**Background**

Schools, culture centres and exhibition halls want to show brush calligraphy written live, sheet after sheet. We sell equipment to them from a catalogue and want to add a calligraphy writing robot arm. It writes with a large brush, signs with a small one and stamps a seal while people watch.

**Goals**

- Reach 915 mm from the vertical turning axis to the wrist centre, and carry 6 kg at the tool flange.
- Write with the large brush upright out to 750 mm, on paper level with the arm's foot, and hold a brush at any tilt and heading.
- Change between both brushes and the seal without a person. Large brush: 8 mm handle, 16 × 100 mm tuft. Small brush: 6 mm handle. Seal: 16 mm square, 48 mm long.
- Serve 300° round the stand.
- Move the wrist at 2 m/s at full reach.
- Return to a point within ±0.1 mm.

**Constraints**

- 200 arms a year. This is a premium product: steady strokes and a clean look come before cost.
- At most 40 kg, so that two people can lift it.
- Stand: four M10 on a 160 mm square, and two 6 mm pins 100 mm apart, 90 mm ahead of the turning axis.
- Tool flange to ISO 9409-1-31.5-4-M5.
- Runs from our cabinets: 200 V servo drives, 24 V and 5 V.
- Indoors, near wet ink. No cable may hang outside, except those to the cabinet, and no grease may reach the paper.
- Eight hours a day, 250 days a year, for five years, inside a guard.
- It must not sag when power fails. Mechanical end stops must hold a runaway axis at full speed with 6 kg.
- We have turning, milling, sheet-metal, welding, painting and assembly shops. Outside suppliers cast, forge, mould, extrude, print, grind, heat-treat and make electronics.

**Design reasoning**

**What the brush and the load ask**

Placing a brush takes three motions, and giving it any tilt and heading takes three more, so the arm has six axes: waist, shoulder, elbow, roll, bend and flange (J1 to J6).

The worst load is the arm stretched level. The flange is then 955 mm from the shoulder, and 6 kg asks 6 × 9.81 × 0.955 = 56 N m. The links add an estimated 80 N m, so J2 must hold about 136 N m. J3 sees 6 × 9.81 × 0.51 = 30 N m from the load and about 47 N m in all. J5 sees about 6 N m.

At 865 mm from the shoulder, 2 m/s is 132°/s. I set J2 to 150°/s.

**Reach, and an arm that folds past itself**

The shoulder axis stands 50 mm ahead of the waist. The upper arm is 445 mm long and the forearm 420 mm with a 12 mm offset, which gives 915 mm.

An upper arm in line with the forearm would load itself evenly, but the two would meet early in the fold. I put the upper arm to one side. The elbow housing ends 57 mm from the middle plane and the upper arm starts beyond 78 mm, so the elbow turns through 295°. The price is twist: about 18 kg hangs 114 mm off the beam's middle, or 20 N m, which is little for a closed box. At J2's peak of 459 N m the beam, 108 × 44 mm with 5 mm walls and a section modulus near 30 cm³, sees about 15 MPa.

**Gears without backlash, joints with a hole**

A planetary gear with 3 arcminutes of play would let the wrist wander 0.8 mm at 915 mm. Strain-wave gears have almost no play, so all six joints use them.

Cables outside the arm would be simpler to fit, but they would hang over wet ink. J1 to J4 are therefore hollow: frameless motor, brake, encoder and gear sit on one axis, and an acetal sleeve keeps the harness off the spinning shaft.

J1 to J3 share one drive with a size 32 gear and a 750 W, 2.39 N m motor. J2's gear turns the motor 121 times per turn, so 150°/s is 3,025 rpm. Holding 136 N m takes 136 / (121 × 0.8) = 1.4 N m, and drag adds about 0.7 N m. J3 needs far less than it gets, and carries extra mass for the sake of one common drive.

| Axis | Needed, N m | Rated / peak, N m | Speed, °/s |
|---|---|---|---|
| J1 | acceleration only | 135 / 433 | 180 |
| J2 | 136 | 165 / 459 | 150 |
| J3 | 47 | 135 / 300 | 180 |
| J4 | 6 | 20 / 60 | 225 |
| J5 | 6 | 15 / 29 | 225 |
| J6 | load off its axis | 3.7 / 12 | 360 |

J6's rating lets a 6 kg load sit 3.7 / 58.9 = 63 mm off the flange axis.

Each gear's crossed-roller bearing carries its link. A pilot centres the link and a diamond pin clocks it.

**A slim wrist**

A J5 motor in line with its gear would stand about 100 mm out from the middle plane. I lay it in the forearm instead, 87 mm behind the joint, and drive the gear by a 1:1 belt under a cover that ends at 55 mm. J5's brake and encoder sit on the motor side, so a broken belt frees the joint. The brake must move to the gear's input shaft, where it holds the wrist without the belt, and a sensor there must drop it when the belt breaks under power. Over the brake alone the cover may then stand out beyond 55 mm: the large brush's handle can pass 63 − 4 = 59 mm from the middle plane, but stays 90 − 48 = 42 mm from J5's axis. A bracket that carries the brake across the belt, and a way for its leads and the sensor's through the forearm to the belt side, have still to be worked out. The J6 motor stands on the front of the wrist body, with its brake and encoder inside it.

**Three tools on one bar**

A tool changer would need a dock, and a turret another motor. The wrist already turns, so one fixed plate carries everything. The large brush points straight out from the flange, and the small brush and seal point sideways at opposite ends. Turning the flange on its side brings either one down. From small brush tip to seal is 361 mm.

**Stopping a runaway**

On J2 and J3, steel rings under the gear screws carry stops, and urethane pads in the upper arm meet them. J2 brings an estimated 66 J. Over 14 mm of stroke and a 38 × 10 mm contact, that averages 12 MPa. A motor still driving at its peak adds up to 459 × 0.127 = 58 J, which makes 23 MPa. Either its torque must be cut before the stop, or the pads and J1's bolt sized for it. The elbow's pads are smaller and harder, and are changed after a full-speed crash.

J1 turns 342° between stops, which leaves 18° for everything. There is no room for a pad on each side, so a 20 mm steel bolt rocks in one urethane bush and takes the blow either way. J5 has a 4 mm pin in a groove. J4 and J6 have software limits only.

**Making 200 a year**

- Base, turret, upper arm, elbow housing and forearm are hollow shapes, sand-cast in A356 and milled at the fits. They need 1.5° of draft and openings through which the cores are held and cleared. Die-casting tools would not pay at this volume.
- Cases and end plates are turned from 6061-T6, each plate's bearing seat and spigot in one chucking. The tool flange is turned from stainless steel 303. Turntable and wrist body are milled.
- Shafts are C45, hardened where seals run, and ground. The stop bolt and the two stop rings are 42CrMo4.
- The two like motor covers are moulded in ABS. Wrist covers and harness holders are sintered in PA12, which needs no tool.
- Gears, motors, brakes, encoders, bearings, seals, belt, plugs and brushes are bought.

**Leads through six joints**

The harness is a loom of loose, fine-stranded cores, tied on each side of a twisting length. J1 twists 170° either way over 280 mm, about 610° per metre, and J4 about the same. These are the hardest places for the cores.

J6's leads cross J5 in a flat loop on a drum. Its 240° at 18.5 mm radius winds 78 mm on and off.

Motors, brakes and encoders have plugs behind covers. The loom has none at the joints, so changing it means threading the whole arm. Two sockets at the base's rear join the cabinet.

**Building and servicing**

1. Build each drive on the bench.
2. Set the stop bolt, its bush and the J1 drive into the base, then add turntable and turret.
3. Fit J2, the upper arm, and the elbow with J3 and J4.
4. Build forearm and wrist aside and bolt them to J4. Those eight screws lean outward by 12° so that a straight driver passes the fork.
5. Thread the harness, close the covers, set the zeros and fit the tool.

**Check against the brief**

- Reach: met, 915 mm.
- 6 kg: met on rated torque, with the load's centre within about 60 mm of the flange axis and 100 mm of its face. J2 then holds 142 of 165 N m, J5 12 of 15 and J6 3.5 of 3.7.
- Upright writing to 750 mm: met. The wrist stands 204 mm above the paper and reaches 903 mm; with the brush on the near side, 840 mm remain.
- Any tilt and heading: missed. Leaned about 22° toward the seal, the large brush brings the stone onto the paper, since the stone is 90 mm above the brush's tip and 226 mm aside. Across the bar the brush can lean further. As the brush is round, the controller must turn the bar across each lean; the plate's rim, 54 mm out and 110 mm above the tip, then allows about 64° with the tip just touching, and about 5° less for each 10 mm that the tuft is pressed down. The small brush can lean 48° toward the large one before that one's tip touches the paper. Is that enough for the buyer?
- Three tools without a person: met. The holders take 8 and 6 mm handles and a 16 mm seal, and J4 to J6 turn each tool down.
- 300° of service: met, 340°. Between +110° and +170° of the waist, with the shoulder past about 115°, the upper arm would strike the base or stop bolt. J2's forward stop therefore acts at 105°. Its pad's 14 mm, at 110 mm from the axis, are spent 7° later, at about 112°; upright writing asks for 100° at most.
- 2 m/s: met, 2.26 m/s from J2 alone and 2.87 m/s from J1.
- ±0.1 mm and steady strokes: to be tested.
- 40 kg: to be weighed; the estimate is 35.3 kg with the tool.
- Stand, tool flange and supply: met, with four 11 mm holes on a 160 mm square, two 6 mm ones 100 mm apart and 90 mm ahead of the axis, four M5 on a 31.5 mm circle, and 200 V motors, 24 V brakes and 5 V encoders.
- No outside cable: met, as all leads run through the joints or under covers. Every gear has at least a lip seal and an O-ring; freedom from grease leaks is to be tested.
- No sag: missed if J5's belt breaks, as nothing then holds the wrist; met for holding as long as it is whole. With the load 100 mm off the flange, J2's brake gives 2.5 × 121 = 302 N m against 142, J3's 252 against 53, J4's 40 against 12, and J5's 0.2 × 80 = 16 against 12; J6's gives 10 against 3.5. The drop before the brakes bite is to be tested.
- End stops: missed on J4 and J6. Both axes need a steel stop cushioned with urethane, as a bare one could overload the gear, and sized for 6 kg at full speed: J4's 320° leaves 40° for it and its stroke, and J6 must keep to less than one turn. J5's pin is bare steel too, and needs a cushion sized in the same way. Every stop must also bear its motor's peak torque, unless that is cut first. All six are then to be tested. After a J1 crash the arm must be inspected and zeroed again.
- Five years' duty: to be tested, harness first.
- Cost: not costed.

Stroke weight is set by brush height alone, since nothing senses force. For the same reason the arm must stay inside its guard.

The model that follows still has J5's brake on the motor side, a bare pin as J5's stop, and no stops on J4 and J6. I will not release it until that brake is moved, the pin is cushioned, both stops are in, the runaway sums are closed and the buyer has accepted how far the brushes can lean; turning the bar is the controller's work.

design.py (build123d, millimetres) builds the pieces and their assembly, and ends with product, the parts list, where each made piece names the folder of its shop programs. Its other words: bodies: what moves as one, the first standing still; joins: how the copies of a body hold; joints: a tree, each at 0 in the pose drawn; couples: gears, screws, belts and cables; cables: drawn only; order: each copy with the way it comes from, and how far; show: about six seconds of the product at work; stands: false if it is held, hung or bolted down; mounted: what a wall, door or bench holds; yearly: how many are made in a year; spec: the ratings, loads, sizes and flows of such a product; drives: what moves each axis; tools: tool points with their payload; unit: two parts of one bought reducer or screw. Part 1 of 4:

FILE: design.py
"""Six-axis calligraphy arm: 915 mm reach, 6 kg, hollow strain-wave joints, with a tool for two brushes and a seal."""
import functools
import math
from contextlib import contextmanager
from types import SimpleNamespace as Sizes
from typing import NamedTuple

from build123d import *


# ---------------------------------------------------------------- axes and pose
SHOULDER_HIGH, SHOULDER_AHEAD = 350, 50
UPPER_ARM, ELBOW_OFFSET, FOREARM, WRIST_REACH = 445, 12, 420, 90
LEAN, DIP, BAR = 16, 21.5, 14  # upper arm off plumb, forearm below level, tool bar off the arm's plane
FOLD, BEND = 90 + DIP - LEAN, 90 - DIP  # elbow and wrist, from straight
WAIST_HIGH = 205  # seat of the J1 gear
SIDE = 58  # seats of the J2 and J3 gears, from the arm's middle plane
ROLL_AHEAD = 124  # seat of the J4 gear, from the elbow
DRAFT, STOCK, LEAD_IN = 1.5, 2, 0.5
EDGE_BREAK = 0.3  # the mill breaks the edges that a hand meets by so much
PLAY, WIDE_PLAY = 0.03, 0.12  # of pilots, and of those in milled seats over 100
K5 = 0.01  # a journal over its bearing's bore; half of it on the wrist's small ones
PITCH = {2: 0.4, 2.5: 0.45, 3: 0.5, 4: 0.7, 5: 0.8, 6: 1}
CLEAR = {2: 2.4, 2.5: 2.9, 3: 3.4, 4: 4.5, 5: 5.5, 6: 6.6}

# ---------------------------------------------------------------- hollow drives of J1 to J4
# z runs along the joint toward the driven link; z = 0 is the seat of the gear's hat flange.
BIG = Sizes(  # size 32: J1, J2, J3
    od=142, ring_pcd=132, screw=5, hat=4, hat_bore=116, ring_top=25, race=118, hub_top=28, top=42, spline=110, out_pcd=100, cup=81, wave=12,
    cord=1.5, hat_oring=119, top_oring=87, dowel=(5, 12),
    journal=40, bearing=52, bearing_wide=7, collar=44, rotor_seat=42, nose=38, tail=38, bore=32, seal=(40, 52, 5), out_seal=(35, 45, 4),
    flange=8, spigot=2, boss=62, boss_top=9, wall=6, case=104, case_end=47, stator=85, stack=35, air_gap=56, stator_front=9,
    plate=8, plate_pcd=95, plate_screw=4, brake=80, brake_long=16, encoder_long=7, brake_pcd=72, brake_screw=3, register=(48, 2), hub=42,
    lead_r=38, lead_hole=5.5, brake_lead=(-4.5, -37), signal_r=26.5, flat=0.8, earth=(92, 4), leg=8, leg_pcd=91,
    sleeve=(30, 26), sleeve_flange=62, sleeve_pcd=55, web_top=50, link_bore=106)
SMALL = Sizes(  # size 20: J4
    od=90, ring_pcd=84, screw=3, hat=3, hat_bore=74, ring_top=18.5, race=76, hub_top=20, top=28.5, spline=70, out_pcd=62, cup=51, wave=7,
    cord=1, hat_oring=76.5, top_oring=54, dowel=(3, 10),
    journal=25, bearing=37, bearing_wide=7, collar=28.5, rotor_seat=27, nose=24, tail=24, bore=18, seal=(25, 35, 4), out_seal=(22, 30, 4),
    flange=4, spigot=1.5, boss=44, boss_top=10, wall=3, case=74, case_end=32, stator=60, stack=24, air_gap=36, stator_front=5,
    plate=7, plate_pcd=67, plate_screw=2.5, brake=56, brake_long=12, encoder_long=6, brake_pcd=48, brake_screw=2.5, register=(33, 1.5), hub=28,
    lead_r=26, lead_hole=4.5, brake_lead=(3.6, -26), signal_r=25, flat=0.8, earth=(65, 3), leg=6, leg_pcd=64,
    sleeve=(16.5, 14), sleeve_flange=46, sleeve_pcd=40, web_top=38, link_bore=76)
RING_SCREWS, RING_PHASE, OUT_SCREWS, DOWEL_AT, WRIST_DOWEL_AT = 12, 15, 16, 90, 180
LEAD_AT, SIGNAL_AT, EARTH_ANGLE, LEGS_AT = 270, 288, 70, 75  # round a drive's rear: motor lead, encoder lead, earth screw, first leg of the bridge
TWIST = {"waist": -30, "shoulder": -120, "elbow": -30, "roll": 30}  # how far each drive is turned in its link, to bring its leads to their plugs
BUSH_WALL = 0.75  # of the bush that guards the motor's lead in an end plate
SEAL_STEP = Sizes(wide=2, thick=1)  # the shoulder that an output seal is pressed against
RING_PIN = Sizes(d=6, long=50, wall=1.2, slit=1, angles=(90, 180))  # spring pins between a big reducer's screws, through ring, gear, case and link
DIAMOND = Sizes(land=0.2, across=0.8, short=0.5, tight=0.02)  # an output's pin: lands and relieved width in diameters; its tip's room in the gear; shank s6 in H7
BLIND = 4.8  # thread of an M3 in a web that has grease behind it
TURNTABLE = Sizes(d=170, under=38, spigot=120, spigot_high=3, pcd=152, angles=(20, 65, 110, -20, -65, -110), dowel=(8, 20), nose=147, neck=128, flank=25)

# ---------------------------------------------------------------- ranges, stops and zeros
# Each stop acts one degree past its range. Shoulder: from upright; elbow and bend: from straight.
RANGES = {"waist": (-170, 170), "shoulder": (-92, 104), "elbow": (-138, 157), "roll": (-160, 160), "bend": (-120, 120), "flange": (-360, 360)}
OVERRUN = 1
# The waist's stop bolt rocks on its foot in a urethane bush, which is pressed into a boss of the base and takes the blow from either side.
WAIST_STOP = Sizes(at=136, seat=237, rib=(100, 66), boss=(70, 63), pad=(70, 18), buffer=(50, 50), tight=0.4, grip=0.5, pin=20, proud=21, puller=(6, 10))
STOP_FOOT = Sizes(d=30, high=14, play=0.3, sole=8, land=(3, 7), shoulder=26)  # crowned, so that the bolt can lean; the bush holds its shoulder down
RING = Sizes(bore=121, thick=5, high=10, relief=(104, 160), cutter=16)  # steel ring under a big reducer's screws; those of J2 and J3 carry the stops
ELBOW_STOP = Sizes(at=176, wide=14, tip=84)  # the head on the elbow's ring, drawn out past the rim to cover the pads
HORN = Sizes(top=6, root=28, tip=110)  # each of the shoulder's two stops: degrees across, and radius; narrow at the tip, as one passes over the waist's stop bolt
WEDGE = Sizes(inner=74, under=82.5, raw=81, middle=5.5, high=11, corner=3.2)  # under each hub of the upper arm, a pad in a pocket of each flank
# A pad's face lies `half` degrees from its wedge's middle and flat to its stop; it stands `free` out of the pocket, and that is its stroke.
# At full speed with 6 kg J2 brings 66 J and J3 41 J, which is 12 and 33 MPa on a pad's face over that stroke.
PADS = {"shoulder": Sizes(half=26, aside=0, inner=72, wide=38, long=28, free=14, wedge=118),
        "elbow": Sizes(half=31.5, aside=ELBOW_STOP.wide / 2, inner=71.5, wide=12, long=24, free=11, wedge=100)}
KEEPER = Sizes(at=85, plate=(24, 50, 2), corner=4, screws=[(-6, 0), (6, 0)])  # shuts both pockets of a wedge
ZERO_HOLE, ZERO_HOLES_AT = 4, {"waist": 90, "shoulder": 210, "elbow": 150}  # in the rings; the zero pose is arm upright, forearm level, wrist straight
ZERO_NOTCH = (14, 4, 3)  # in the upper arm's skirts: long, wide, deep
BEND_ZERO = (3, 160)  # pin hole through the far cheek into the wrist body
POINTER = Sizes(inner=38, tip=55, thick=3, screws=(41, 4), sunk=3)  # on the forearm's root flange
ROOT_SEAT = Sizes(r=41.5, lean=12, inner=38.3, cutter=40)  # the root flange's screws lean out, so that a straight driver passes the fork

# ---------------------------------------------------------------- harness
BRIDGE = Sizes(gap=1, thick=5, ring=8.5, play=0.4, lane=14.6, root=3, run=24)  # behind each hollow drive
TURN = 15.5  # bend radius at a sleeve's mouth
ROW = {"signal": -2.6, "power": 2.5, "own": 8.6}  # the bundle's rows; the shoulder's own leads lie on top
TONGUE_FACE, TONGUE = -4.6, 2  # where a tongue lies under the rows, and its thickness
TIE = Sizes(wide=3.5, thick=1, head=4, bead=1.2)  # cable tie, and the bead that keeps it on a tongue
BUNDLE, WRIST_BUNDLE = 24, 10.4  # wide
RIBBON = {"signal": 3, "earth": 1.8, "power": 3, "brake": 2.2}  # a wrist motor's own leads, each a sleeve of all its cores; J6's are laced side by side in this order
RIBBON_WIDE = sum(RIBBON.values())
TIES = {"Long cable tie": (BUNDLE, 16.2), "Cable tie": (BUNDLE, 10.2), "Wrist cable tie": (WRIST_BUNDLE, 9.2), "Small cable tie": (RIBBON_WIDE, 3.6)}  # what each binds
STAY = Sizes(at=230, seat=92, wall_top=99, plate=(70, 56, 3), window=(46, 36), corner=11, screws=(28, 21), lane=112, post=(-10, -6), end=2)  # in the upper arm
GUIDE = Sizes(lane=11.5, ends=(35, 66), bore=(BUNDLE, 10.8), corner=2, wall=1.5, mouth=1, ear=(7, 2), foot=4, notch=(34, 128))  # in each hub of the upper arm
SADDLE = Sizes(thick=1.5, nose=27.5, wide=38, opening=(91, 29), screws=(122, 20), ear=8, bar=(135, 139), floor=-29.5, tongue=8, plugs=116, post=(61, 66, 18.5))  # on the far cheek
LOOP = Sizes(r=18.5, bend=9.5, outer=23, bulge=8, edge=-38.8, at=30)  # J6's ribbon, wound like a clock spring round J5's axis; at: where it enters the drum
DRUM = Sizes(tube=18, wall=1.2, foot=4, screw=-1.5, peg=(-6.5, 3), open=(-16, -2), floor=(-36.5, -34.8), end=-49.5, rim=1.5, gap=62, curl=11.5)  # on the wrist body
PLUGS = {"Motor plug": (10, 8, 25), "Wrist motor plug": (8, 6, 16), "Encoder plug": (8, 6, 16), "Brake plug": (5, 4, 12)}  # mated pairs
PLUG_WAY, PLUG_BEND = -18, {"power": 16, "signal": 12, "brake": 18}  # behind a big drive: the plugs' slant, and the bend from each into the drive
BRAKE_BEHIND = 6.6  # there the brake's plug lies so far behind the motor's
LUG, EARTH_WASHER = 0.8, 1.2  # thickness
ARM_EARTH, WRIST_EARTH = (74, 120), 10.5  # screws: circle and angle on the shoulder hub's web; radius on the wrist body's

# ---------------------------------------------------------------- wrist drives
# A wrist motor's z = 0 is its front face, the seat of a flat gear; z runs toward the output.
WRIST_MOTOR = Sizes(od=56, pcd=50, stator=42, air_gap=26, front=6, shaft=8, rotor_seat=10, nose=11, flange=2.5, spigot=1.5, pilot=2.5, flats=(49, 2),
                    brake=30, brake_long=12, encoder_long=6, brake_pcd=25, brake_screw=2, register=(13, 1), hub=10,
                    lead_r=14, lead_hole=4.5, brake_lead=(3.8, -13), signal_r=9, tail=7, flat=0.5, earth=(36.4, 3))
WRIST_STACKS = {"bend": 28, "flange": 17}  # stator lengths, of which 6 are end turns: 100 W, 50 W
FLAT17 = Sizes(od=58, flange=(72, 4), pcd=66, long=20, body=17.5, cup=42, hub=42, out_pcd=24, out_screws=(3, 6), bore=13 + PLAY, pilot=46, oring=50, seal=(10, 17, 3), shaft=8, dowel=(4, 10))
FLAT14 = Sizes(od=56, flange=None, pcd=50, long=20, body=18, cup=36, hub=40, out_pcd=31.5, out_screws=(2.5, 8), bore=14, pilot=40, oring=42, seal=(7, 14, 3), shaft=6, dowel=(3, 8))
FLAT = Sizes(pilot=3, wave=(3.5, 9.5), cord=1, hub_oring=15, thread_end=13.2)  # common to both
BEND_BELT = Sizes(teeth=24, pitch=3, pld=0.38, groove=(1.7, 2.4), deep=1.15, wide=7, belt=5.8, back=1.2, flange=26, lip=1, centres=87, base=44.3)
FLANGE = Sizes(d=40, thick=8, recess=20, deep=6, pcd=31.5, pin=5, sunk=3)  # ISO 9409-1-31.5-4-M5
FLANGE_GEAR_AT = WRIST_REACH - FLANGE.thick - FLAT14.long

# ---------------------------------------------------------------- castings
# Side frames: x to the right, y up, z out of the arm's middle plane toward the upper arm. Rows: x, half height, z0, z1, edge radii at z0 and z1.
ARM = Sizes(parting=114, inner=95, outer=134, wall=5, skirt=118, skirt_end=88, cap=114, cap_thick=3, cap_pcd=104, opening=86, rim=124)
ARM_ROWS = [(0, 63, 95, 134, 3, 3), (85, 58, 95, 134, 9, 12), (230, 54, 90, 134, 14, 18), (370, 57, 95, 134, 9, 13), (UPPER_ARM, 62, 95, 134, 3, 3)]
FORE_ROWS = [(0, 40, -45, 55, 22, 4), (60, 40, -45, 55, 22, 5), (122, 38.5, -45, 55, 23, 8), (152, 37.5, -40, 46, 31, 24), (188, 36.5, -36.5, 37, 34, 34), (257, 36, -36, 36, 35, 35)]
FORK = Sizes(wall=5, near=41, far=-37, near_end=125, far_end=155, gap=30, boss=74, boss_gap=25.5, throat=50, gear_seat=34, near_wall=34, far_wall=-31, pivot_seat=-31,
             flange=90, flange_thick=6, seat=75, run_out=(2.6, 70), flange_pcd=82, pilot=50, stop_r=30, dowel=(3, 12), window=(120, 60, 32), plate=(63, 57, 2), plate_screws=(26, 24), slide=1.5)
FORK_ROOT = FOREARM - ROLL_AHEAD - 35
NEAR_RIM_SCREWS, NEAR_SCREWS = (135, 180, 225), [(70, 33.5), (70, -33.5), (119.5, 32.5), (119.5, -32.5)]
FAR_SCREWS = [(-30.5, 0), (40, 30.5), (40, -30.5), (132, 24), (132, -24)]
BLISTER = Sizes(r=28, long=84, top=-52.5, edge=4)  # on the cable cover, over J5's loop
COVER_WALL = 2
COVER_LAND = 1  # the cable cover's rim stands upright for so far
BARREL = Sizes(r=78.5, face=SIDE - 1, half=51, edge=36, wall=6, ring=38, boss=114, back=-51.5, opening=88, pcd=101, dome=11)
NOSE = Sizes(face=-ROLL_AHEAD - 2, wall=15, half=51, collar=104, corner=38, collar_long=28, bore=92, pcd=103, pad=(46, 22, -10, 89), plug_at=-83, lug=(22, 14, 5))
ELBOW_OUTLINE = [(NOSE.face - 3.5, ELBOW_OFFSET - NOSE.half, 0), (88, -62, 50), (88, 100, 40), (NOSE.face - 3.5, ELBOW_OFFSET + NOSE.half - 0.5, 0)]
ELBOW_ROOM = [(NOSE.face + NOSE.wall, -34.5, 0), (82, -55.3, 44), (82, 93, 34), (NOSE.face + NOSE.wall, 59.5, 0)]
TURRET_OUTLINE = [(-16, -130, 0), (115, -130, 0), (115, -5, 70), (-16, 130, 40)]
TURRET_ROOM = [(-10, -130, 0), (109, -130, 0), (109, -7.5, 64), (-10, 115, 34)]
FOOT = Sizes(under=WAIST_HIGH + BIG.web_top - SHOULDER_HIGH, thick=10, seat=141, run_out=(3.8, 139), recess=6, floor=13, hole=70)
BASE = Sizes(foot=200, foot_thick=16, holes=160, hole=11, pin=6, r=88, wall=7, box=(177, 120, 195), rear=170, deck=185, floor=6, sheet=3,
             window=(84, 118, 92), panel=(102, 142), panel_screws=(46, 65))
FLOOR_SCREWS = [(-62, 62), (-62, -62), (85, 61), (85, -61), (150, 61), (150, -61)]
SOCKETS = Sizes(z=58, thick=2.5, front=19, rear=12)  # MS3102 box receptacles
POWER_SOCKET = Sizes(y=20, flange=50.8, pitch=39.7, screw_hole=3.7, thread=44.45, barrel=41.3, hole=42)  # shell 28
SIGNAL_SOCKET = Sizes(y=-26, flange=38.1, pitch=29.4, screw_hole=3.2, thread=31.75, barrel=28.6, hole=29.5)  # shell 20
BOARD = Sizes(size=(72, 62), corner=2, holes=(32, 27), cell=17, z=118, stand=8, thick=1.6)
WRIST_BODY = Sizes(r=38, half=24, wide=56, wall_top=18, wall=10, room=33, bore=32, bore_end=13.5, groove=(5, 3.5, 119.5), relief=(11, 3))
PIVOT = Sizes(flange=52, thick=3, pilot=38, pcd=45, bore=19)

# ---------------------------------------------------------------- tool: x along the bar toward the seal, z up from the flange face
TOOL = Sizes(disc=108, thick=5, sunk=1.5, left=-131, right=83, arm=18, big_at=-63, small_at=-118, small_high=7.5, seal_low=-16)
BIG_BRUSH = Sizes(d=8, top=48, ferrule=-12, tuft=16, tip=-114)
SMALL_BRUSH = Sizes(d=6, tail=-76, tuft_at=-172, tip=-198)
COLLAR = Sizes(d=20, high=16)
SMALL_CLAMP, HANGER, SEAL_ROD, SEAL_HOLDER, SEAL = (24, 18, 12), (12, 18, 22), (11, 21), (24, 22, 13), (16, 48)
SEAL_RELIEF = (4, 7.2)  # holes that clear the stone's corners: across, and from the middle

# ---------------------------------------------------------------- frames
WAIST = Pos(0, 0, WAIST_HIGH)
SHOULDER = Pos(-SHOULDER_AHEAD, 0, SHOULDER_HIGH) * Plane.XZ.location
UPPER = SHOULDER * Rot(0, 0, 90 + LEAN)
ELBOW = UPPER * Pos(UPPER_ARM, 0, 0) * Rot(0, 0, FOLD - 180)
ROLL = ELBOW * Plane((-ROLL_AHEAD, ELBOW_OFFSET, 0), (0, -1, 0), (-1, 0, 0)).location
FORE = ELBOW * Pos(-FOREARM, ELBOW_OFFSET, 0)
WRIST = FORE * Rot(0, 0, 180 + BEND)
SPIN = WRIST * Plane((FLANGE_GEAR_AT, 0, 0), (0, -1, 0), (1, 0, 0)).location * Rot(0, 0, 180)
HAND = Pos(FORE.position) * Pos(0, 0, -WRIST_REACH) * Rot(0, 0, -BAR)
FLIP = Rot(180, 0, 0)
HERE = [(0, 0)]
UP = (Align.CENTER, Align.CENTER, Align.MIN)


# ================================================================ features
def polar(d, angles):
    return [(d / 2 * math.cos(math.radians(a)), d / 2 * math.sin(math.radians(a))) for a in angles]


def circle_of(d, count, phase=0):
    return polar(d, [phase + 360 * k / count for k in range(count)])


def corners_of(x, y):
    return [(x, y), (-x, y), (-x, -y), (x, -y)]


def output_screws(g):
    return circle_of(g.out_pcd, OUT_SCREWS, 180 / OUT_SCREWS)


def sleeve_screws(g):
    return circle_of(g.sleeve_pcd, 3, 60)


def seal_step(g):
    return g.out_seal[1] - 2 * SEAL_STEP.wide


def seal_seat(g, face, points):
    """Bored from the side that the output seal enters, down to its shoulder."""
    return Cut("seat", face, points, g.out_seal[1], g.web_top - g.top - SEAL_STEP.thick)


def ring_pins(axis=None):
    """Round a big drive, or in the link that carries the drive of an axis."""
    turn = TWIST[axis] + 180 * (axis == "elbow") if axis else 0
    return polar(BIG.ring_pcd, [angle + turn for angle in RING_PIN.angles])


def top_at(z, x=0, y=0):
    return Plane((x, y, z), (1, 0, 0), (0, 0, 1))


def under_at(z, x=0, y=0):
    return Plane((x, y, z), (1, 0, 0), (0, 0, -1))


def oblong(w, h, r=0):
    with BuildSketch() as plan:
        RectangleRounded(w, h, r) if r else Rectangle(w, h)
    return plan.sketch


def slot(long, wide):
    with BuildSketch() as plan:
        SlotOverall(long, wide)
    return plan.sketch


def sector(r, start, end):
    """Corners of a fan that reaches past r."""
    return [(0, 0), *polar(3 * r, (start, (start + end) / 2, end))]


def from_below(points):
    return [(x, -y) for x, y in points]


def stepped(start, *steps, edge=LEAD_IN, bore=False):
    """A turned contour [(d, z)] through steps (d, z at which it ends). Every outer corner is chamfered by edge."""
    points, way = [], -1 if bore else 1
    for k, (d, end) in enumerate(steps):
        begin = steps[k - 1][1] if k else start
        for z, near, side in ((begin, k - 1, 1), (end, k + 1, -1)):
            rise = way * (d - steps[near][0]) / 2 if 0 <= near < len(steps) else math.inf
            c = min(edge, rise / 2, (end - begin) / 3)
            points += [(d - 2 * way * c, z), (d, z + side * c)][::side] if c > 0 else [(d, z)]
    return points


def turned(outside, inside=(), mode=Mode.ADD):
    """Revolves the section between two contours about z."""
    inside = inside or [(0, outside[0][1]), (0, outside[-1][1])]
    revolve(Face(Wire.make_polygon([(d / 2, 0, z) for d, z in [*outside, *inside[::-1]]])), Axis.Z, mode=mode)


def disc(d, z0, z1, mode=Mode.ADD):
    with Locations((0, 0, z0)):
        Cylinder(d / 2, z1 - z0, align=UP, mode=mode)


def block(x0, x1, y0, y1, z0, z1, mode=Mode.ADD):
    with Locations((x0, y0, z0)):
        Box(x1 - x0, y1 - y0, z1 - z0, align=(Align.MIN,) * 3, mode=mode)


def core_print(plane, d, long):
    """A tapered print that stands on the plane."""
    with Locations(plane):
        Cone(d / 2, d / 2 - long * math.tan(math.radians(3)), long, align=UP)


class Cut(NamedTuple):
    """A machined feature at points of a face. how: face, pocket, seat (a fit, with a lead-in), drill, ream, tap, back (a ring behind a flange,
    from size[0] to size[1] across), ramp (the way of a disc cutter behind a flange: size is its diameter and its run along x) or shape (size is a sketch).
    above: how far metal stands over the face before the cut."""
    how: str
    face: Plane
    points: list
    size: object
    depth: float = 0
    above: float = 0


def through(m, thick):
    """Thread depth of a hole that is tapped right through."""
    return thick + 2.5 * PITCH[m]


def drill_depth(cut):
    return cut.depth + {"tap": 3 * PITCH.get(cut.size, 0), "ream": 1.5, "drill": 0.5}[cut.how]


def drill_size(cut):
    return {"tap": cut.size - PITCH.get(cut.size, 0), "ream": round(cut.size - 0.2, 1), "drill": cut.size}[cut.how]


def cutter(cut):
    top, low = cut.above, -cut.depth
    if cut.how == "shape":
        return Solid.extrude(cut.size.face().moved(Pos(0, 0, low)), (0, 0, top - low))
    if cut.how == "ramp":
        return Solid.extrude(Face(Wire.make_circle(cut.size[0] / 2)), (cut.size[1], 0, low))
    if cut.how == "back":
        section = [(cut.size[0], low), (cut.size[1], low), (cut.size[1], low - cut.above), (cut.size[0], low - cut.above)]
    elif cut.how in ("face", "pocket"):
        section = [(0, top), (cut.size, top), (cut.size, low), (0, low)]
    elif cut.how == "seat":
        mouth = cut.size + 2 * LEAD_IN
        section = [(0, top), (mouth, top), *([(mouth, 0)] if top else []), (cut.size, -LEAD_IN), (cut.size, low), (0, low)]
    else:
        d, floor = drill_size(cut), -drill_depth(cut)
        section = [(0, top), (cut.size, top), *([(cut.size, low), (d, low)] if d != cut.size else []), (d, floor), (0, floor - d / 2 * math.tan(math.radians(20)))]
    return Solid.revolve(Face(Wire.make_polygon([(d / 2, 0, z) for d, z in section])), 360, Axis.Z)


def machine(cuts):
    """Takes the machined features off the part that is being built."""
    tools = [tool.moved(cut.face.location * Pos(*p)) for cut in cuts for tool in [cutter(cut)] for p in cut.points]
    if tools:
        add(tools, mode=Mode.SUBTRACT, clean=False)


def holes(points, d, z0, z1):
    """Plain holes of a bought part, or of a printed one."""
    with Locations(*[(x, y, z0) for x, y in points]):
        Cylinder(d / 2, z1 - z0, align=UP, mode=Mode.SUBTRACT)


def section(x, half, z0, z1, r0, r1, parting):
    """A link's outline across x: a rounded box whose sides lean in from the parting by the draft."""
    a, edges = math.radians(DRAFT), []
    for way, top, r in ((1, z1, r1), (-1, z0, r0)):
        z = top - way * r
        y = half - abs(z - parting) * math.tan(a) - r / math.cos(a)
        arc = [(y + r * math.cos(t), z + way * r * math.sin(t)) for t in (a, math.pi / 4, math.pi / 2)]
        for side in (1, -1):
            p = [Vector(x, side * u, v) for u, v in arc]
            edges += [Edge.make_line((x, side * half, parting), p[0]), Edge.make_three_point_arc(*p)]
        edges.append(Edge.make_line((x, y, top), (x, -y, top)))
    return Wire(edges)


def eased(rows, count=20):
    """Rows at even steps, on curves that pass through the given ones without overshoot and run out level."""
    rates = [[(v - u) / (b[0] - a[0]) for u, v in zip(a, b)] for a, b in zip(rows, rows[1:])]
    level = [1] + [0] * (len(rows[0]) - 1)
    slopes = [level, *([2 * p * q / (p + q) if p * q > 0 else 0 for p, q in zip(a, b)] for a, b in zip(rates, rates[1:])), level]
    for i in range(count + 1):
        x = rows[0][0] + (rows[-1][0] - rows[0][0]) * i / count
        k = max(k for k in range(len(rows) - 1) if rows[k][0] <= x)
        h = rows[k + 1][0] - rows[k][0]
        t = (x - rows[k][0]) / h
        yield [(1 + 2 * t) * (1 - t) ** 2 * a + t * (1 - t) ** 2 * h * p + t * t * (3 - 2 * t) * b + t * t * (t - 1) * h * q
               for a, b, p, q in zip(rows[k], rows[k + 1], slopes[k], slopes[k + 1])]


def limb(rows, parting, round_ends, wall=0):
    """A lofted link, or with a wall the room in it. Its first (1) and last (-1) section may close in a half round."""
    rows = [(x, half - wall, z0 + wall, z1 - wall, max(r0 - wall, 2.5), max(r1 - wall, 2.5)) for x, half, z0, z1, r0, r1 in rows]
    ends = []
    for way in round_ends:
        row = rows[0 if way > 0 else -1]
        half = Face(section(*row, parting)) & Solid.make_box(2, 200, 600, Plane((row[0] - 1, 0, -300)))
        ends.append(Solid.revolve(half.faces()[0], 180, Axis((row[0], 0, 0), (0, 0, way))))
    body = Solid.make_loft([section(*row, parting) for row in eased(rows)])
    return body.fuse(*ends) if ends else body


def pillow(outline, half, edge, open_side):
    """A housing drawn from its side outline (x, y, corner radius), with draft and round edges, but square on its open side."""
    with BuildPart() as part:
        with BuildSketch() as side:
            Polygon(*[c[:2] for c in outline], align=None)
            for x, y, r in outline:
                if r:
                    fillet(side.vertices().sort_by_distance((x, y, 0))[0], r)
        extrude(amount=half, taper=DRAFT)
        fillet(part.edges().group_by(Axis.Z)[-1].sort_by(open_side)[1:], edge)
        mirror(about=Plane.XY)
    return part.part


def drum(r, z0, z1, edge0, edge1):
    """A barrel about z, widest at z = 0."""
    slope = math.tan(math.radians(DRAFT))
    with BuildPart() as part:
        with BuildSketch(Plane.XZ) as half:
            Polygon((0, z0), (r + z0 * slope, z0), (r, 0), (r - z1 * slope, z1), (0, z1), align=None)
            for z, edge in ((z0, edge0), (z1, edge1)):
                if edge:
                    fillet(half.vertices().sort_by_distance((r, z, 0))[0], edge)
        revolve()
    return part.part


def drafted_disc(plane, d, thick):
    """A raw flange whose axis lies in the parting: thick at its tips, and thicker by the draft in the middle. The plane's y is the pull."""
    more = d / 2 * math.tan(math.radians(1.1))
    with BuildPart() as part:
        with BuildSketch(Plane.YZ):
            Polygon((0, thick / 2 + more), (-d / 2, thick / 2), (-d / 2, -thick / 2), (0, -thick / 2 - more), (d / 2, -thick / 2), (d / 2, thick / 2), align=None)
        extrude(amount=d, both=True)
        Cylinder(d / 2 - 0.01, 4 * thick, mode=Mode.INTERSECT)
    return part.part.moved(plane.location)


def run_out(plane, d, high, top):
    """A cast slope of 45 degrees behind a flange, which is d across at the height high and ends top across.
    The facing of the flange's back runs out in it, and leaves no square edge."""
    end = high + (d - top) / 2
    with BuildPart() as part:
        turned([(0.01, -end - top / 40), (top, -end), (d + 2 * high, 0)])
    return part.part.moved(plane.location)


def side_print(plane, d, inside, long):
    """A core's neck and print along an axis that lies in the parting, its end drafted. The plane's y is the pull."""
    with BuildPart() as part:
        disc(d, -inside, long)
        turned([(d, long), (0.01, long + d / 20)])
    return part.part.moved(plane.location)


# ================================================================ base
def base_plan(r, long, wide, corner):
    with BuildSketch() as plan:
        Circle(r)
        Rectangle(long, wide, align=(Align.MIN, Align.CENTER))
        fillet(plan.vertices().filter_by(lambda v: v.X > 1 and abs(abs(v.Y) - wide / 2) < 0.01), corner)
    return plan.sketch


@functools.cache
def base_outside():
    long, wide, high = BASE.box
    slope = math.tan(math.radians(DRAFT))
    with BuildPart() as part:
        with BuildSketch(Plane.XY.offset(-STOCK)) as foot:
            Rectangle(BASE.foot, BASE.foot)
            Rectangle(long + 2, wide + 30, align=(Align.MIN, Align.CENTER))
            fillet(foot.vertices(), 11)
        extrude(amount=BASE.foot_thick + STOCK, taper=DRAFT)
        extrude(base_plan(BASE.r, long, wide, 14), amount=high, taper=DRAFT)
        fillet(part.edges().group_by(Axis.Z)[-1], 4)
        fillet(part.faces().filter_by(Plane.XY).filter_by_position(Axis.Z, BASE.foot_thick - 1, BASE.foot_thick + 1)[0].inner_wires()[0].edges(), 1.5)
        r = BASE.r - high * slope - 4.5
        turned([(2 * r, high - 1), (2 * r - 1, WAIST_HIGH + 1)])
        for z, size in ((high - 5, WAIST_STOP.rib), (WAIST_STOP.seat + STOCK, WAIST_STOP.boss)):  # leads the stop's blow into both side walls
            with BuildSketch(top_at(z, WAIST_STOP.at)):
                SlotOverall(*size, rotation=90)
        loft()
    return part.part


@functools.cache
def base_core():
    long, wide, _ = BASE.box
    with BuildPart() as part:
        plan = base_plan(BASE.r - BASE.wall, BASE.rear - 6, wide - 2 * BASE.wall, 9)
        extrude(plan, amount=BASE.deck, taper=DRAFT)
        fillet(part.edges().group_by(Axis.Z)[-1], 4)
        extrude(plan, amount=STOCK, dir=(0, 0, -1))
        extrude(plan.moved(Pos(0, 0, -STOCK)), amount=-25, taper=3)
        with BuildSketch(under_at(BASE.deck, BASE.rear)):  # leaves a pad round the stop bolt's foot, which runs into the rear wall
            SlotCenterToCenter(2 * (BASE.rear - WAIST_STOP.at), WAIST_STOP.pad[0])
        extrude(amount=WAIST_STOP.pad[1], taper=30, mode=Mode.SUBTRACT)
        disc(BIG.link_bore - 6, BASE.deck - 1, WAIST_HIGH)
        core_print(top_at(WAIST_HIGH - BIG.flange + STOCK), BIG.od - 5, 30)
    return part.part


def floor_plan(play=0):
    return base_plan(BASE.r + 6 - play, BASE.rear - 3 - play, BASE.box[1] + 14 - 2 * play, 11 - play)


def gear_seat(face, g, sunk, deep):
    """The counterbore, bore and screw circle that take a drive's flange."""
    floor = face.offset(-sunk)
    return [Cut("seat", face, HERE, g.od, sunk), Cut("pocket", floor, HERE, g.link_bore, deep + 1),
            Cut("tap", floor, circle_of(g.ring_pcd, RING_SCREWS, RING_PHASE), g.screw, through(g.screw, deep))]


def big_gear_seat(face, axis, deep):
    sunk = BIG.flange - 1
    return [*gear_seat(face, BIG, sunk, deep), Cut("drill", face.offset(-sunk), ring_pins(axis), RING_PIN.d, deep + 1)]


FOOT_HOLES, FOOT_PINS = corners_of(BASE.holes / 2, BASE.holes / 2), [(-BASE.holes / 2 - 10, y) for y in (50, -50)]
PANEL = Plane((BASE.rear, 0, BASE.window[2]), (0, 1, 0), (1, 0, 0))


def base_window():
    """The upright seat of the connector plate and the opening in it, which a second core forms."""
    with BuildPart() as part:
        block(BASE.rear, BASE.rear + 12, -BASE.box[1] / 2 - 2, BASE.box[1] / 2 + 2, BASE.foot_thick + 3, BASE.box[2] + 1)
        with BuildSketch(PANEL):
            RectangleRounded(*BASE.window[:2], 7)
        extrude(amount=-13, taper=DRAFT)
    return part.part


def base_cuts():
    top, s = top_at(WAIST_HIGH - 1), WAIST_STOP
    stop = top_at(s.seat, s.at)
    return {
        "foot": [Cut("shape", under_at(0, 50), HERE, oblong(340, 240), 0, STOCK + 1), Cut("shape", under_at(0), HERE, floor_plan(), BASE.floor),
                 Cut("tap", under_at(BASE.floor), FLOOR_SCREWS, 4, 6.2), Cut("drill", under_at(0), FOOT_HOLES, BASE.hole, BASE.foot_thick),
                 Cut("ream", under_at(0), FOOT_PINS, BASE.pin, 9)],
        "top": [Cut("face", top, HERE, 2 * BASE.r, 0, STOCK + 1), *big_gear_seat(top, "waist", WAIST_HIGH - BIG.flange - BASE.deck)],
        "stop": [Cut("face", stop, HERE, s.boss[0] + 8, 0, STOCK + 1), Cut("seat", stop, HERE, *s.buffer), Cut("pocket", stop.offset(-s.buffer[1]), HERE, STOP_FOOT.d, STOP_FOOT.high)],
        "rear": [Cut("tap", PANEL, corners_of(*BASE.panel_screws), 4, through(4, 11))]}


def casting(outside, core, cuts):
    with BuildPart() as part:
        add(outside)
        add(core, mode=Mode.SUBTRACT)
        machine(sum(cuts.values(), []))
    return part.part


def make_base():
    """Foot 200 square with four 11 mm holes on 160 and two 6 H7 pin holes."""
    return casting(base_outside(), [base_core(), base_window()], base_cuts())


def make_floor_plate():
    with BuildPart() as part:
        extrude(floor_plan(0.5), amount=BASE.sheet)
        holes(FLOOR_SCREWS, CLEAR[4], 0, BASE.sheet)
    return part.part


SOCKET_HIGH = SOCKETS.z - BASE.window[2]
BOARD_POSTS = [(x, y + BOARD.z - BASE.window[2]) for x, y in corners_of(*BOARD.holes)]
SOCKET_SCREWS = [(s.y + u, SOCKET_HIGH + v) for s in (POWER_SOCKET, SIGNAL_SOCKET) for u, v in corners_of(s.pitch / 2, s.pitch / 2)]
EARTH_AT = (-20, -9)
PANEL_THICK = 4


def panel_cuts():
    return [Cut("tap", top_at(PANEL_THICK), SOCKET_SCREWS + BOARD_POSTS, 3, through(3, PANEL_THICK)), Cut("tap", top_at(PANEL_THICK), [EARTH_AT], 4, through(4, PANEL_THICK))]


def make_connector_plate(blank=False):
    with BuildPart() as part:
        with BuildSketch():
            RectangleRounded(*BASE.panel, 5)
        extrude(amount=PANEL_THICK)
        holes(corners_of(*BASE.panel_screws), CLEAR[4], 0, PANEL_THICK)
        for s in (POWER_SOCKET, SIGNAL_SOCKET):
            holes([(s.y, SOCKET_HIGH)], s.hole, 0, PANEL_THICK)
        machine([] if blank else panel_cuts())
    return part.part


def make_socket(s):
    top, mouth = SOCKETS.thick + SOCKETS.front, s.thread - 6
    with BuildPart() as part:
        with BuildSketch():
            RectangleRounded(s.flange, s.flange, 3)
        extrude(amount=SOCKETS.thick)
        turned(stepped(-SOCKETS.rear, (s.barrel, 0), (s.thread, top)))
        disc(mouth, top - 14, top, Mode.SUBTRACT)
        block(-1, 1, mouth / 2 - 1.5, mouth / 2 + 0.5, top - 14, top - 2)  # key
        holes(corners_of(s.pitch / 2, s.pitch / 2), s.screw_hole, 0, SOCKETS.thick)
    return part.part


def make_encoder_board():
    with BuildPart() as part:
        with BuildSketch():
            RectangleRounded(*BOARD.size, BOARD.corner)
        extrude(amount=BOARD.thick)
        holes(corners_of(*BOARD.holes), 3.2, 0, BOARD.thick)
        holes([(BOARD.cell + 6 * side, 23.25 * side) for side in (1, -1)], 2.64, 0, BOARD.thick)  # Keystone 2460 cell holder
    return part.part


def make_board_spacer():
    with BuildPart() as part:
        with BuildSketch():
            RegularPolygon(2.75, 6, major_radius=False)
        extrude(amount=BOARD.stand)
        disc(3, -PANEL_THICK, 0)
        holes(HERE, 3, 2, BOARD.stand)
    return part.part


# ================================================================ turntable and J1 stop
def turntable_plan():
    """A disc with a nose, either side of which meets the stop bolt squarely and reaches past it."""
    t = TURNTABLE
    tip = WAIST_STOP.at * math.sin(math.radians(RANGES["waist"][1] + OVERRUN)) - WAIST_STOP.pin / 2
    half = tip + t.neck * math.tan(math.radians(t.flank))
    with BuildSketch() as plan:
        Circle(t.d / 2)
        Polygon((-t.nose, tip), (-t.nose, -tip), (-t.neck, -tip), (0, -half), (0, half), (-t.neck, tip), align=None)
        fillet(plan.vertices().sort_by(Axis.X)[2:6], 20)
        fillet(plan.vertices().sort_by(Axis.X)[:2], 3)
    return plan.sketch


TURRET_DOWEL, WAIST_ZERO = polar(TURNTABLE.pcd, [180]), polar(BIG.ring_pcd, [ZERO_HOLES_AT["waist"]])


def turntable_cuts():
    t, g = TURNTABLE, BIG
    under, floor, thick, web = under_at(t.under), under_at(g.top), g.web_top - t.under, g.web_top - g.top
    return {"underside": [Cut("seat", under, HERE, g.spline, g.top - t.under), Cut("pocket", floor, HERE, seal_step(g), web + 0.5),
                          Cut("drill", floor, output_screws(g), CLEAR[g.screw], web), Cut("ream", floor, from_below(polar(g.out_pcd, [DOWEL_AT])), g.dowel[0], web + 0.5),
                          Cut("ream", under, TURRET_DOWEL, t.dowel[0], thick + 0.5), Cut("ream", under, from_below(WAIST_ZERO), ZERO_HOLE, thick + 0.5),
                          Cut("tap", under, polar(t.pcd, t.angles), 6, through(6, thick))],
            "top": [Cut("pocket", top_at(g.web_top), HERE, t.spigot - 8, 0, t.spigot_high), seal_seat(g, top_at(g.web_top), HERE),
                    Cut("tap", top_at(g.web_top), sleeve_screws(g), 3, BLIND)]}


def make_turntable():
    t = TURNTABLE
    with BuildPart() as part:
        extrude(turntable_plan().moved(Pos(0, 0, t.under)), amount=BIG.web_top - t.under)
        disc(t.spigot - WIDE_PLAY, BIG.web_top, BIG.web_top + t.spigot_high)
        machine(sum(turntable_cuts().values(), []))
    return part.part


def stop_bolt_contours():
    """z = 0 is under its foot."""
    s, f = WAIST_STOP, STOP_FOOT
    land, shank = stepped(f.land[0], (f.d - f.play, f.land[1])), stepped(f.high, (s.pin, f.high + s.buffer[1] + s.proud), edge=1)
    return [(f.sole, 0), *land[:3], (f.shoulder, f.high), (s.pin, f.high), *shank[2:]], ()


def stop_bolt_thread():
    """Takes a puller, which draws the bolt and its bush out together."""
    return Cut("tap", top_at(stop_bolt_contours()[0][-1][1]), HERE, *WAIST_STOP.puller)


def make_stop_bolt():
    return turned_piece(stop_bolt_contours(), [stop_bolt_thread()])


def make_stop_buffer():
    s, (d, long) = WAIST_STOP, WAIST_STOP.buffer
    return turned_piece((stepped(0, (d + s.tight, long), edge=1), [(s.pin - s.grip, 0), (s.pin - s.grip, long)]))


# ================================================================ turret and elbow housing
def barrel_outside():
    b = BARREL
    add(drum(b.r, 1.5 - b.half, b.face + STOCK, b.edge - 3, 0))
    add(drum(b.boss / 2 + 1.5, b.back - STOCK, 1, 0, 0))


def barrel_core():
    b = BARREL
    add(drum(b.r - b.wall, 1.5 + b.wall - b.half, b.ring, b.edge - 3 - b.wall, 3))
    disc(BIG.link_bore - 6, b.ring - 1, b.face)
    core_print(top_at(SIDE - BIG.flange + STOCK), BIG.od - 5, 28)
    disc(b.opening - 5, b.back - STOCK, 0)
    core_print(under_at(b.back - STOCK), b.opening - 5, 20)


def barrel_cuts(axis):
    b, face, back = BARREL, top_at(BARREL.face), under_at(BARREL.back)
    return {"gear side": [Cut("face", face, HERE, 2 * b.r + 2, 0, STOCK + 1), *big_gear_seat(face, axis, SIDE - BIG.flange - b.ring)],
            "cover side": [Cut("face", back, HERE, b.boss + 4, 0, STOCK + 1), Cut("pocket", back, HERE, b.opening, 8),
                           Cut("tap", back, circle_of(b.pcd, 4, 45), 4, through(4, 8))]}


def housing_room(outline, open_side):
    b = BARREL
    add(pillow(outline, b.half - b.wall, b.edge - b.wall, open_side))
    disc(2 * b.r - 4, b.ring, b.half, Mode.SUBTRACT)


FOOT_FACE = Plane((SHOULDER_AHEAD, FOOT.under, 0), (1, 0, 0), (0, -1, 0))


@functools.cache
def turret_outside():
    with BuildPart() as part:
        add(pillow(TURRET_OUTLINE, BARREL.half, BARREL.edge, Axis.Y))
        split(bisect_by=FOOT_FACE.offset(-FOOT.thick / 2), keep=Keep.BOTTOM)
        barrel_outside()
        add(drafted_disc(FOOT_FACE.offset(-FOOT.thick / 2), TURNTABLE.d, FOOT.thick + 2 * STOCK))
        add(run_out(FOOT_FACE.offset(-FOOT.thick), FOOT.seat, *FOOT.run_out))
    return part.part


@functools.cache
def turret_core():
    with BuildPart() as part:
        housing_room(TURRET_ROOM, Axis.Y)
        split(bisect_by=FOOT_FACE.offset(-FOOT.floor), keep=Keep.BOTTOM)
        barrel_core()
        add(side_print(FOOT_FACE, FOOT.hole, FOOT.floor + 1, 28))
    return part.part


def turret_cuts():
    t = TURNTABLE
    return {"foot": [Cut("face", FOOT_FACE, HERE, t.d + 20, 0, 7), Cut("seat", FOOT_FACE, HERE, t.spigot, FOOT.recess),
                     Cut("back", FOOT_FACE, HERE, (FOOT.seat, t.d + 2), FOOT.thick, 4), Cut("drill", FOOT_FACE, polar(t.pcd, t.angles), CLEAR[6], FOOT.thick),
                     Cut("ream", FOOT_FACE, TURRET_DOWEL, t.dowel[0], FOOT.thick + 0.5), Cut("drill", FOOT_FACE, from_below(WAIST_ZERO), ZERO_HOLE + 1, FOOT.thick + 5)], **barrel_cuts("shoulder")}


def make_turret():
    return casting(turret_outside(), turret_core(), turret_cuts())


NOSE_FACE = Plane((NOSE.face, ELBOW_OFFSET, 0), (0, -1, 0), (-1, 0, 0))
PAD_FACE = Plane((NOSE.pad[2], NOSE.pad[3], 0), (1, 0, 0), (0, 1, 0))
PLUG_FACE = Plane((NOSE.plug_at, 69.5, 0), (1, 0, 0), (0, 1, 0))
PAD_SCREWS = [(6, 0), (17, 0)]


@functools.cache
def elbow_outside():
    long, wide, x, top = NOSE.pad
    with BuildPart() as part:
        add(pillow(ELBOW_OUTLINE, BARREL.half, BARREL.edge, Axis.X))
        barrel_outside()
        with BuildSketch(), Locations((x, top + STOCK - 8)):
            RectangleRounded(long + 2, 16, 4)
        extrude(amount=wide / 2, both=True, taper=3)
    return part.part


@functools.cache
def elbow_core():
    with BuildPart() as part:
        housing_room(ELBOW_ROOM, Axis.X)
        barrel_core()
        add(side_print(NOSE_FACE, SMALL.link_bore - 6, NOSE.wall + 2, 28))
    return part.part


def elbow_cuts():
    long, wide = NOSE.pad[:2]
    sunk = SMALL.flange + 2
    return {**barrel_cuts("elbow"),
            "nose": [Cut("face", NOSE_FACE, HERE, 125, 0, 7), *gear_seat(NOSE_FACE, SMALL, sunk, NOSE.wall - sunk + 1), Cut("tap", NOSE_FACE, circle_of(NOSE.pcd, 4, 45), 3, 9)],
            "pad": [Cut("shape", PAD_FACE, HERE, oblong(long + 10, wide + 10, 7), 0, STOCK + 2), Cut("tap", PAD_FACE, PAD_SCREWS, 5, through(5, 14)),
                    Cut("pocket", PLUG_FACE, HERE, 9, 0, 3), Cut("tap", PLUG_FACE, HERE, 4, through(4, 7))]}


def make_elbow_housing():
    return casting(elbow_outside(), elbow_core(), elbow_cuts())


COVER_SEAT, COVER_SHELL, COVER_RIB = 3, 2.5, 3  # under a screw's head; wall; how far the locating rib enters the housing


def cover_dome(wall=0):
    b = BARREL
    with BuildPart() as part:
        turned([(b.boss - 2 * wall, 0), (b.boss - 2 * wall - 0.3, 5.5 - 0.6 * wall), (b.boss - 14 - 0.5 * wall, b.dome - 1 - wall), (b.boss - 40, b.dome - wall)])
        fillet(part.edges().filter_by(GeomType.CIRCLE).filter_by_position(Axis.Z, 1, b.dome - wall - 0.5), 5 - wall)
    return part.part


def make_motor_cover():
    b, screws = BARREL, circle_of(BARREL.pcd, 4, 45)
    rib, top = b.opening - 0.6, b.dome - COVER_SHELL
    with BuildPart() as room:
        add(cover_dome(COVER_SHELL))
        with Locations(*screws):
            Cone(7.3, 7.5, b.dome, align=UP, mode=Mode.SUBTRACT)
    with BuildPart() as part:
        add(cover_dome())
        add(room.part, mode=Mode.SUBTRACT)
        turned([(rib - 0.2, -COVER_RIB), (rib + 0.1, top)], [(rib - 2.8, -COVER_RIB), (rib - 3.1, top)])
        holes(screws, CLEAR[4], 0, b.dome)
        with Locations(*[(x, y, COVER_SEAT) for x, y in screws]):
            Cone(4.1, 4.3, b.dome, align=UP, mode=Mode.SUBTRACT)
    return part.part


def collar_plan():
    with BuildSketch() as plan:
        RectangleRounded(NOSE.collar, NOSE.collar, NOSE.corner)
    return plan.sketch


LUG_FACE = Plane((-NOSE.collar / 2, 0, NOSE.collar_long / 2), (0, 0, 1), (-1, 0, 0))
LUG_SCREWS = [(-6, 0), (6, 0)]
CORNER_AT = NOSE.collar / 2 - NOSE.corner
CLIP_HOLES = [Cut("tap", Plane((x - CORNER_AT, y + CORNER_AT, 5), z_dir=(x, y, 0)), HERE, 3, 5) for x, y in polar(2 * NOSE.corner, (90, 115, 145))]  # for a user's hose clips


def collar_cuts():
    front = top_at(NOSE.collar_long)
    return {"front": [Cut("seat", front, HERE, NOSE.bore, NOSE.collar_long + 0.5), Cut("pocket", front, circle_of(NOSE.pcd, 4, 45), 6.2, 5),
                      Cut("drill", top_at(NOSE.collar_long - 5), circle_of(NOSE.pcd, 4, 45), CLEAR[3], NOSE.collar_long - 5)],
            "top": [Cut("tap", LUG_FACE, LUG_SCREWS, 3, through(3, 6))], "side": CLIP_HOLES}


def make_roll_collar():
    with BuildPart() as part:
        extrude(collar_plan(), amount=NOSE.collar_long)
        machine(sum(collar_cuts().values(), []))
    return part.part


ZERO_HOLES = Cut("drill", top_at(NOSE.lug[2]), LUG_SCREWS, CLEAR[3], NOSE.lug[2])


def make_zero_plate(blank=False):
    """At J4's zero its sides are flush with those of the pointer on the forearm."""
    with BuildPart() as part:
        with BuildSketch():
            RectangleRounded(*NOSE.lug[:2], 3)
        extrude(amount=NOSE.lug[2])
        machine([] if blank else [ZERO_HOLES])
    return part.part


POINTER_SCREWS = [(-POINTER.screws[0], side * POINTER.screws[1]) for side in (1, -1)]
POINTER_TAPS = Cut("tap", top_at(POINTER.thick), POINTER_SCREWS, 2.5, through(2.5, POINTER.thick))


def make_zero_pointer(blank=False):
    p = POINTER
    with BuildPart() as part:
        with BuildSketch(), Locations((-p.inner, 0)):
            RectangleRounded(p.tip - p.inner, NOSE.lug[1], 1, align=(Align.MAX, Align.CENTER))
        extrude(amount=p.thick)
        machine([] if blank else [POINTER_TAPS])
    return part.part


# ================================================================ upper arm
HUBS = {"shoulder": Location(), "elbow": Pos(UPPER_ARM, 0, 0) * Rot(0, 0, 180)}  # x points along the beam
WEB_UNDER, WEB_TOP = SIDE + BIG.top, SIDE + BIG.web_top


def at_hubs(points):
    return [tuple((hub * Pos(*p)).position)[:2] for hub in HUBS.values() for p in points]


def pad_face(p, way):
    """Where a pad's face lies in its hub; the pad reaches from there toward the wedge's middle."""
    return Rot(0, 0, WEDGE.middle + way * p.half) * Pos(p.inner, -way * p.aside)


def wedge_plan(p):
    """As cast."""
    with BuildSketch() as plan:
        Circle(p.wedge)
        Circle(WEDGE.inner, mode=Mode.SUBTRACT)
        for way in (-1, 1):
            with Locations(pad_face(p, way) * Pos(0, way * (p.wedge - p.free))):
                Rectangle(4 * p.wedge, 2 * p.wedge, mode=Mode.SUBTRACT)
        fillet(plan.vertices(), 1.5)
    return plan.sketch


def on_under_face(z, place, sketch, depth, above=0):
    """A milled shape on the arm's gear side, at a place in the arm's plane."""
    return Cut("shape", Plane(Pos(0, 0, z) * place * FLIP), HERE, sketch, depth, above)

@functools.cache
def arm_outside():
    with BuildPart() as part:
        add(limb(ARM_ROWS, ARM.parting, (1, -1)))
        with Locations(*HUBS.values()), Locations((0, 0, WEDGE.raw)):  # as long as the wedges, for the casting to stand on
            Cone(ARM.skirt / 2 - 0.3, ARM.skirt / 2 + 0.2, ARM.inner + 2 - WEDGE.raw, align=UP)
        for axis, hub in HUBS.items():
            extrude(wedge_plan(PADS[axis]).moved(hub * Pos(0, 0, ARM.inner + 1)), amount=WEDGE.raw - ARM.inner - 1, taper=DRAFT)
    return part.part


@functools.cache
def arm_core():
    with BuildPart() as part:
        add(limb(ARM_ROWS, ARM.parting, (1, -1), ARM.wall))
        with BuildSketch(top_at(STAY.wall_top, STAY.at)):
            RectangleRounded(STAY.plate[0] + 4, STAY.plate[1] + 4, STAY.corner)
        extrude(amount=-10, taper=-DRAFT, mode=Mode.SUBTRACT)
        with Locations(*HUBS.values()):
            disc(BIG.ring_pcd + 14, ARM.skirt_end, WEB_TOP + STOCK, Mode.SUBTRACT)
            disc(ARM.cap + 8, ARM.rim, ARM.outer, Mode.SUBTRACT)
            block(0, GUIDE.ends[1], -GUIDE.notch[0] / 2, GUIDE.notch[0] / 2, ARM.parting, GUIDE.notch[1])  # the harness guide's way under the rim
            disc(seal_step(BIG) - 5, ARM.inner, ARM.parting)
            disc(ARM.opening - 5, ARM.parting, ARM.outer)
            core_print(top_at(ARM.outer), ARM.opening - 5, 20)
            core_print(under_at(WEB_UNDER - STOCK), BIG.spline - 5, 30)
    return part.part


ARM_EARTH_AT = polar(ARM_EARTH[0], [ARM_EARTH[1]])
KEEPER_AT = Rot(0, 0, WEDGE.middle) * Pos(KEEPER.at, 0)


def pad_pocket(hub, p, way, run_out=10):
    """Walled behind the pad and on its outer side."""
    wide, long = p.wide + run_out, p.long - p.free + run_out
    return on_under_face(WEDGE.under, hub * pad_face(p, way) * Pos(p.wide - wide / 2, way * (long / 2 - p.long)), oblong(wide, long, WEDGE.corner), WEDGE.high)


def arm_cuts():
    g, hubs, w = BIG, at_hubs(HERE), WEDGE
    skirt, rim, seat = under_at(ARM.skirt_end), top_at(ARM.outer - ARM.cap_thick), under_at(STAY.seat, STAY.at)
    beams = {"shoulder": 90, "elbow": 270}  # where each ring sees the beam in the zero pose
    return {
        "gear side": [Cut("face", skirt, hubs, ARM.skirt + 2, 0, ARM.skirt_end - w.raw + 0.5), Cut("seat", skirt, hubs, g.spline, WEB_UNDER - ARM.skirt_end),
                      Cut("pocket", under_at(WEB_UNDER), hubs, seal_step(g), 2 * SEAL_STEP.thick),
                      Cut("drill", under_at(WEB_UNDER), from_below(at_hubs(output_screws(g))), CLEAR[g.screw], 10),
                      Cut("ream", under_at(WEB_UNDER), from_below(at_hubs(polar(g.out_pcd, [DOWEL_AT]))), g.dowel[0], 10.5)],
        "wedges": [*[on_under_face(w.under, hub * Pos(KEEPER.at + 8, 8), oblong(58, 100), 0, STOCK) for hub in HUBS.values()],
                   *[Cut("tap", Plane(Pos(0, 0, w.under) * hub * KEEPER_AT * FLIP), KEEPER.screws, 4, 9.5) for hub in HUBS.values()]],
        "pad seats": [pad_pocket(hub, PADS[axis], way) for axis, hub in HUBS.items() for way in (-1, 1)],
        "zero notches": [on_under_face(ARM.skirt_end, hub * Rot(0, 0, ZERO_HOLES_AT[axis] - beams[axis]) * Pos(ARM.skirt / 2 - 2, 0), slot(*ZERO_NOTCH[:2]), ZERO_NOTCH[2])
                         for axis, hub in HUBS.items()],
        "stay seat": [Cut("shape", seat, HERE, oblong(STAY.plate[0] + 1, STAY.plate[1] + 1, STAY.corner), 0, 3)],
        "stay": [Cut("shape", seat, HERE, oblong(*STAY.window, STAY.corner), STAY.wall_top - STAY.seat + 1),
                 Cut("tap", seat, corners_of(*STAY.screws), 3, through(3, STAY.wall_top - STAY.seat))],
        "cap side": [Cut("pocket", top_at(ARM.outer), hubs, ARM.cap + 0.8, ARM.cap_thick, 1), Cut("pocket", rim, hubs, ARM.opening, ARM.outer - ARM.cap_thick - WEB_TOP),
                     Cut("pocket", rim, at_hubs(output_screws(g)), 10, ARM.outer - ARM.cap_thick - WEB_TOP), seal_seat(g, top_at(WEB_TOP), hubs),
                     Cut("tap", rim, at_hubs(circle_of(ARM.cap_pcd, 4, 45)), 3, through(3, 7)), Cut("tap", top_at(WEB_TOP), at_hubs(sleeve_screws(g)) + ARM_EARTH_AT, 3, BLIND)]}


def make_upper_arm():
    return casting(arm_outside(), arm_core(), arm_cuts())


def make_stop_pad(p):
    with BuildPart() as part:
        Box(p.wide, p.long, WEDGE.high, align=(Align.MIN, Align.MIN, Align.CENTER))
        fillet(part.edges().filter_by(Axis.Z).sort_by_distance((p.wide, p.long, 0))[0], WEDGE.corner)
    return part.part


def make_pad_keeper():
    with BuildPart() as part:
        with BuildSketch():
            RectangleRounded(*KEEPER.plate[:2], KEEPER.corner)
        extrude(amount=KEEPER.plate[2])
        holes(KEEPER.screws, CLEAR[4], 0, KEEPER.plate[2])
    return part.part


def cap_contours():
    return [(ARM.cap, 0), *stepped(0, (ARM.cap, ARM.cap_thick), edge=0.4)[2:]], ()


def cap_cuts():
    return [Cut("pocket", top_at(ARM.cap_thick), circle_of(ARM.cap_pcd, 4, 45), 6.2, 1.7), Cut("drill", top_at(ARM.cap_thick - 1.7), circle_of(ARM.cap_pcd, 4, 45), CLEAR[3], 1.3)]


def make_arm_cap():
    with BuildPart() as part:
        turned(*cap_contours())
        machine(cap_cuts())
    return part.part


# ================================================================ forearm and wrist
ROOT_FACE = Plane((FORK_ROOT, 0, 0), (0, 1, 0), (1, 0, 0))
MOTOR_AT = BEND_BELT.centres
GEAR_SCREWS = circle_of(FLAT17.pcd, 8, 22.5)
PLATE_SCREWS = [(MOTOR_AT + x, y) for x, y in corners_of(*FORK.plate_screws)]
SADDLE_SCREWS = [(SADDLE.screws[0], side * SADDLE.screws[1]) for side in (1, -1)]
ROOT = Plane((FORK_ROOT, 0, 0), (0, -1, 0), (-1, 0, 0)).location  # the root's face as J4 sees it: z runs toward the wrist
ROOT_TURNS, ROOT_SLOPE = [Rot(0, 0, 22.5 + 45 * k) for k in range(8)], math.tan(math.radians(ROOT_SEAT.lean))
ROOT_SEATS = [turn * Pos(ROOT_SEAT.r, 0, FORK.flange_thick - (ROOT_SEAT.r - ROOT_SEAT.inner) * ROOT_SLOPE) * Rot(0, ROOT_SEAT.lean, 0) for turn in ROOT_TURNS]
ROOT_DOWEL, BEND_DOWEL = polar(FORK.flange_pcd, [0]), polar(FLAT17.out_pcd, [WRIST_DOWEL_AT])


@functools.cache
def fore_skin(wall=0):
    return limb(FORE_ROWS, 0, (1,), wall)
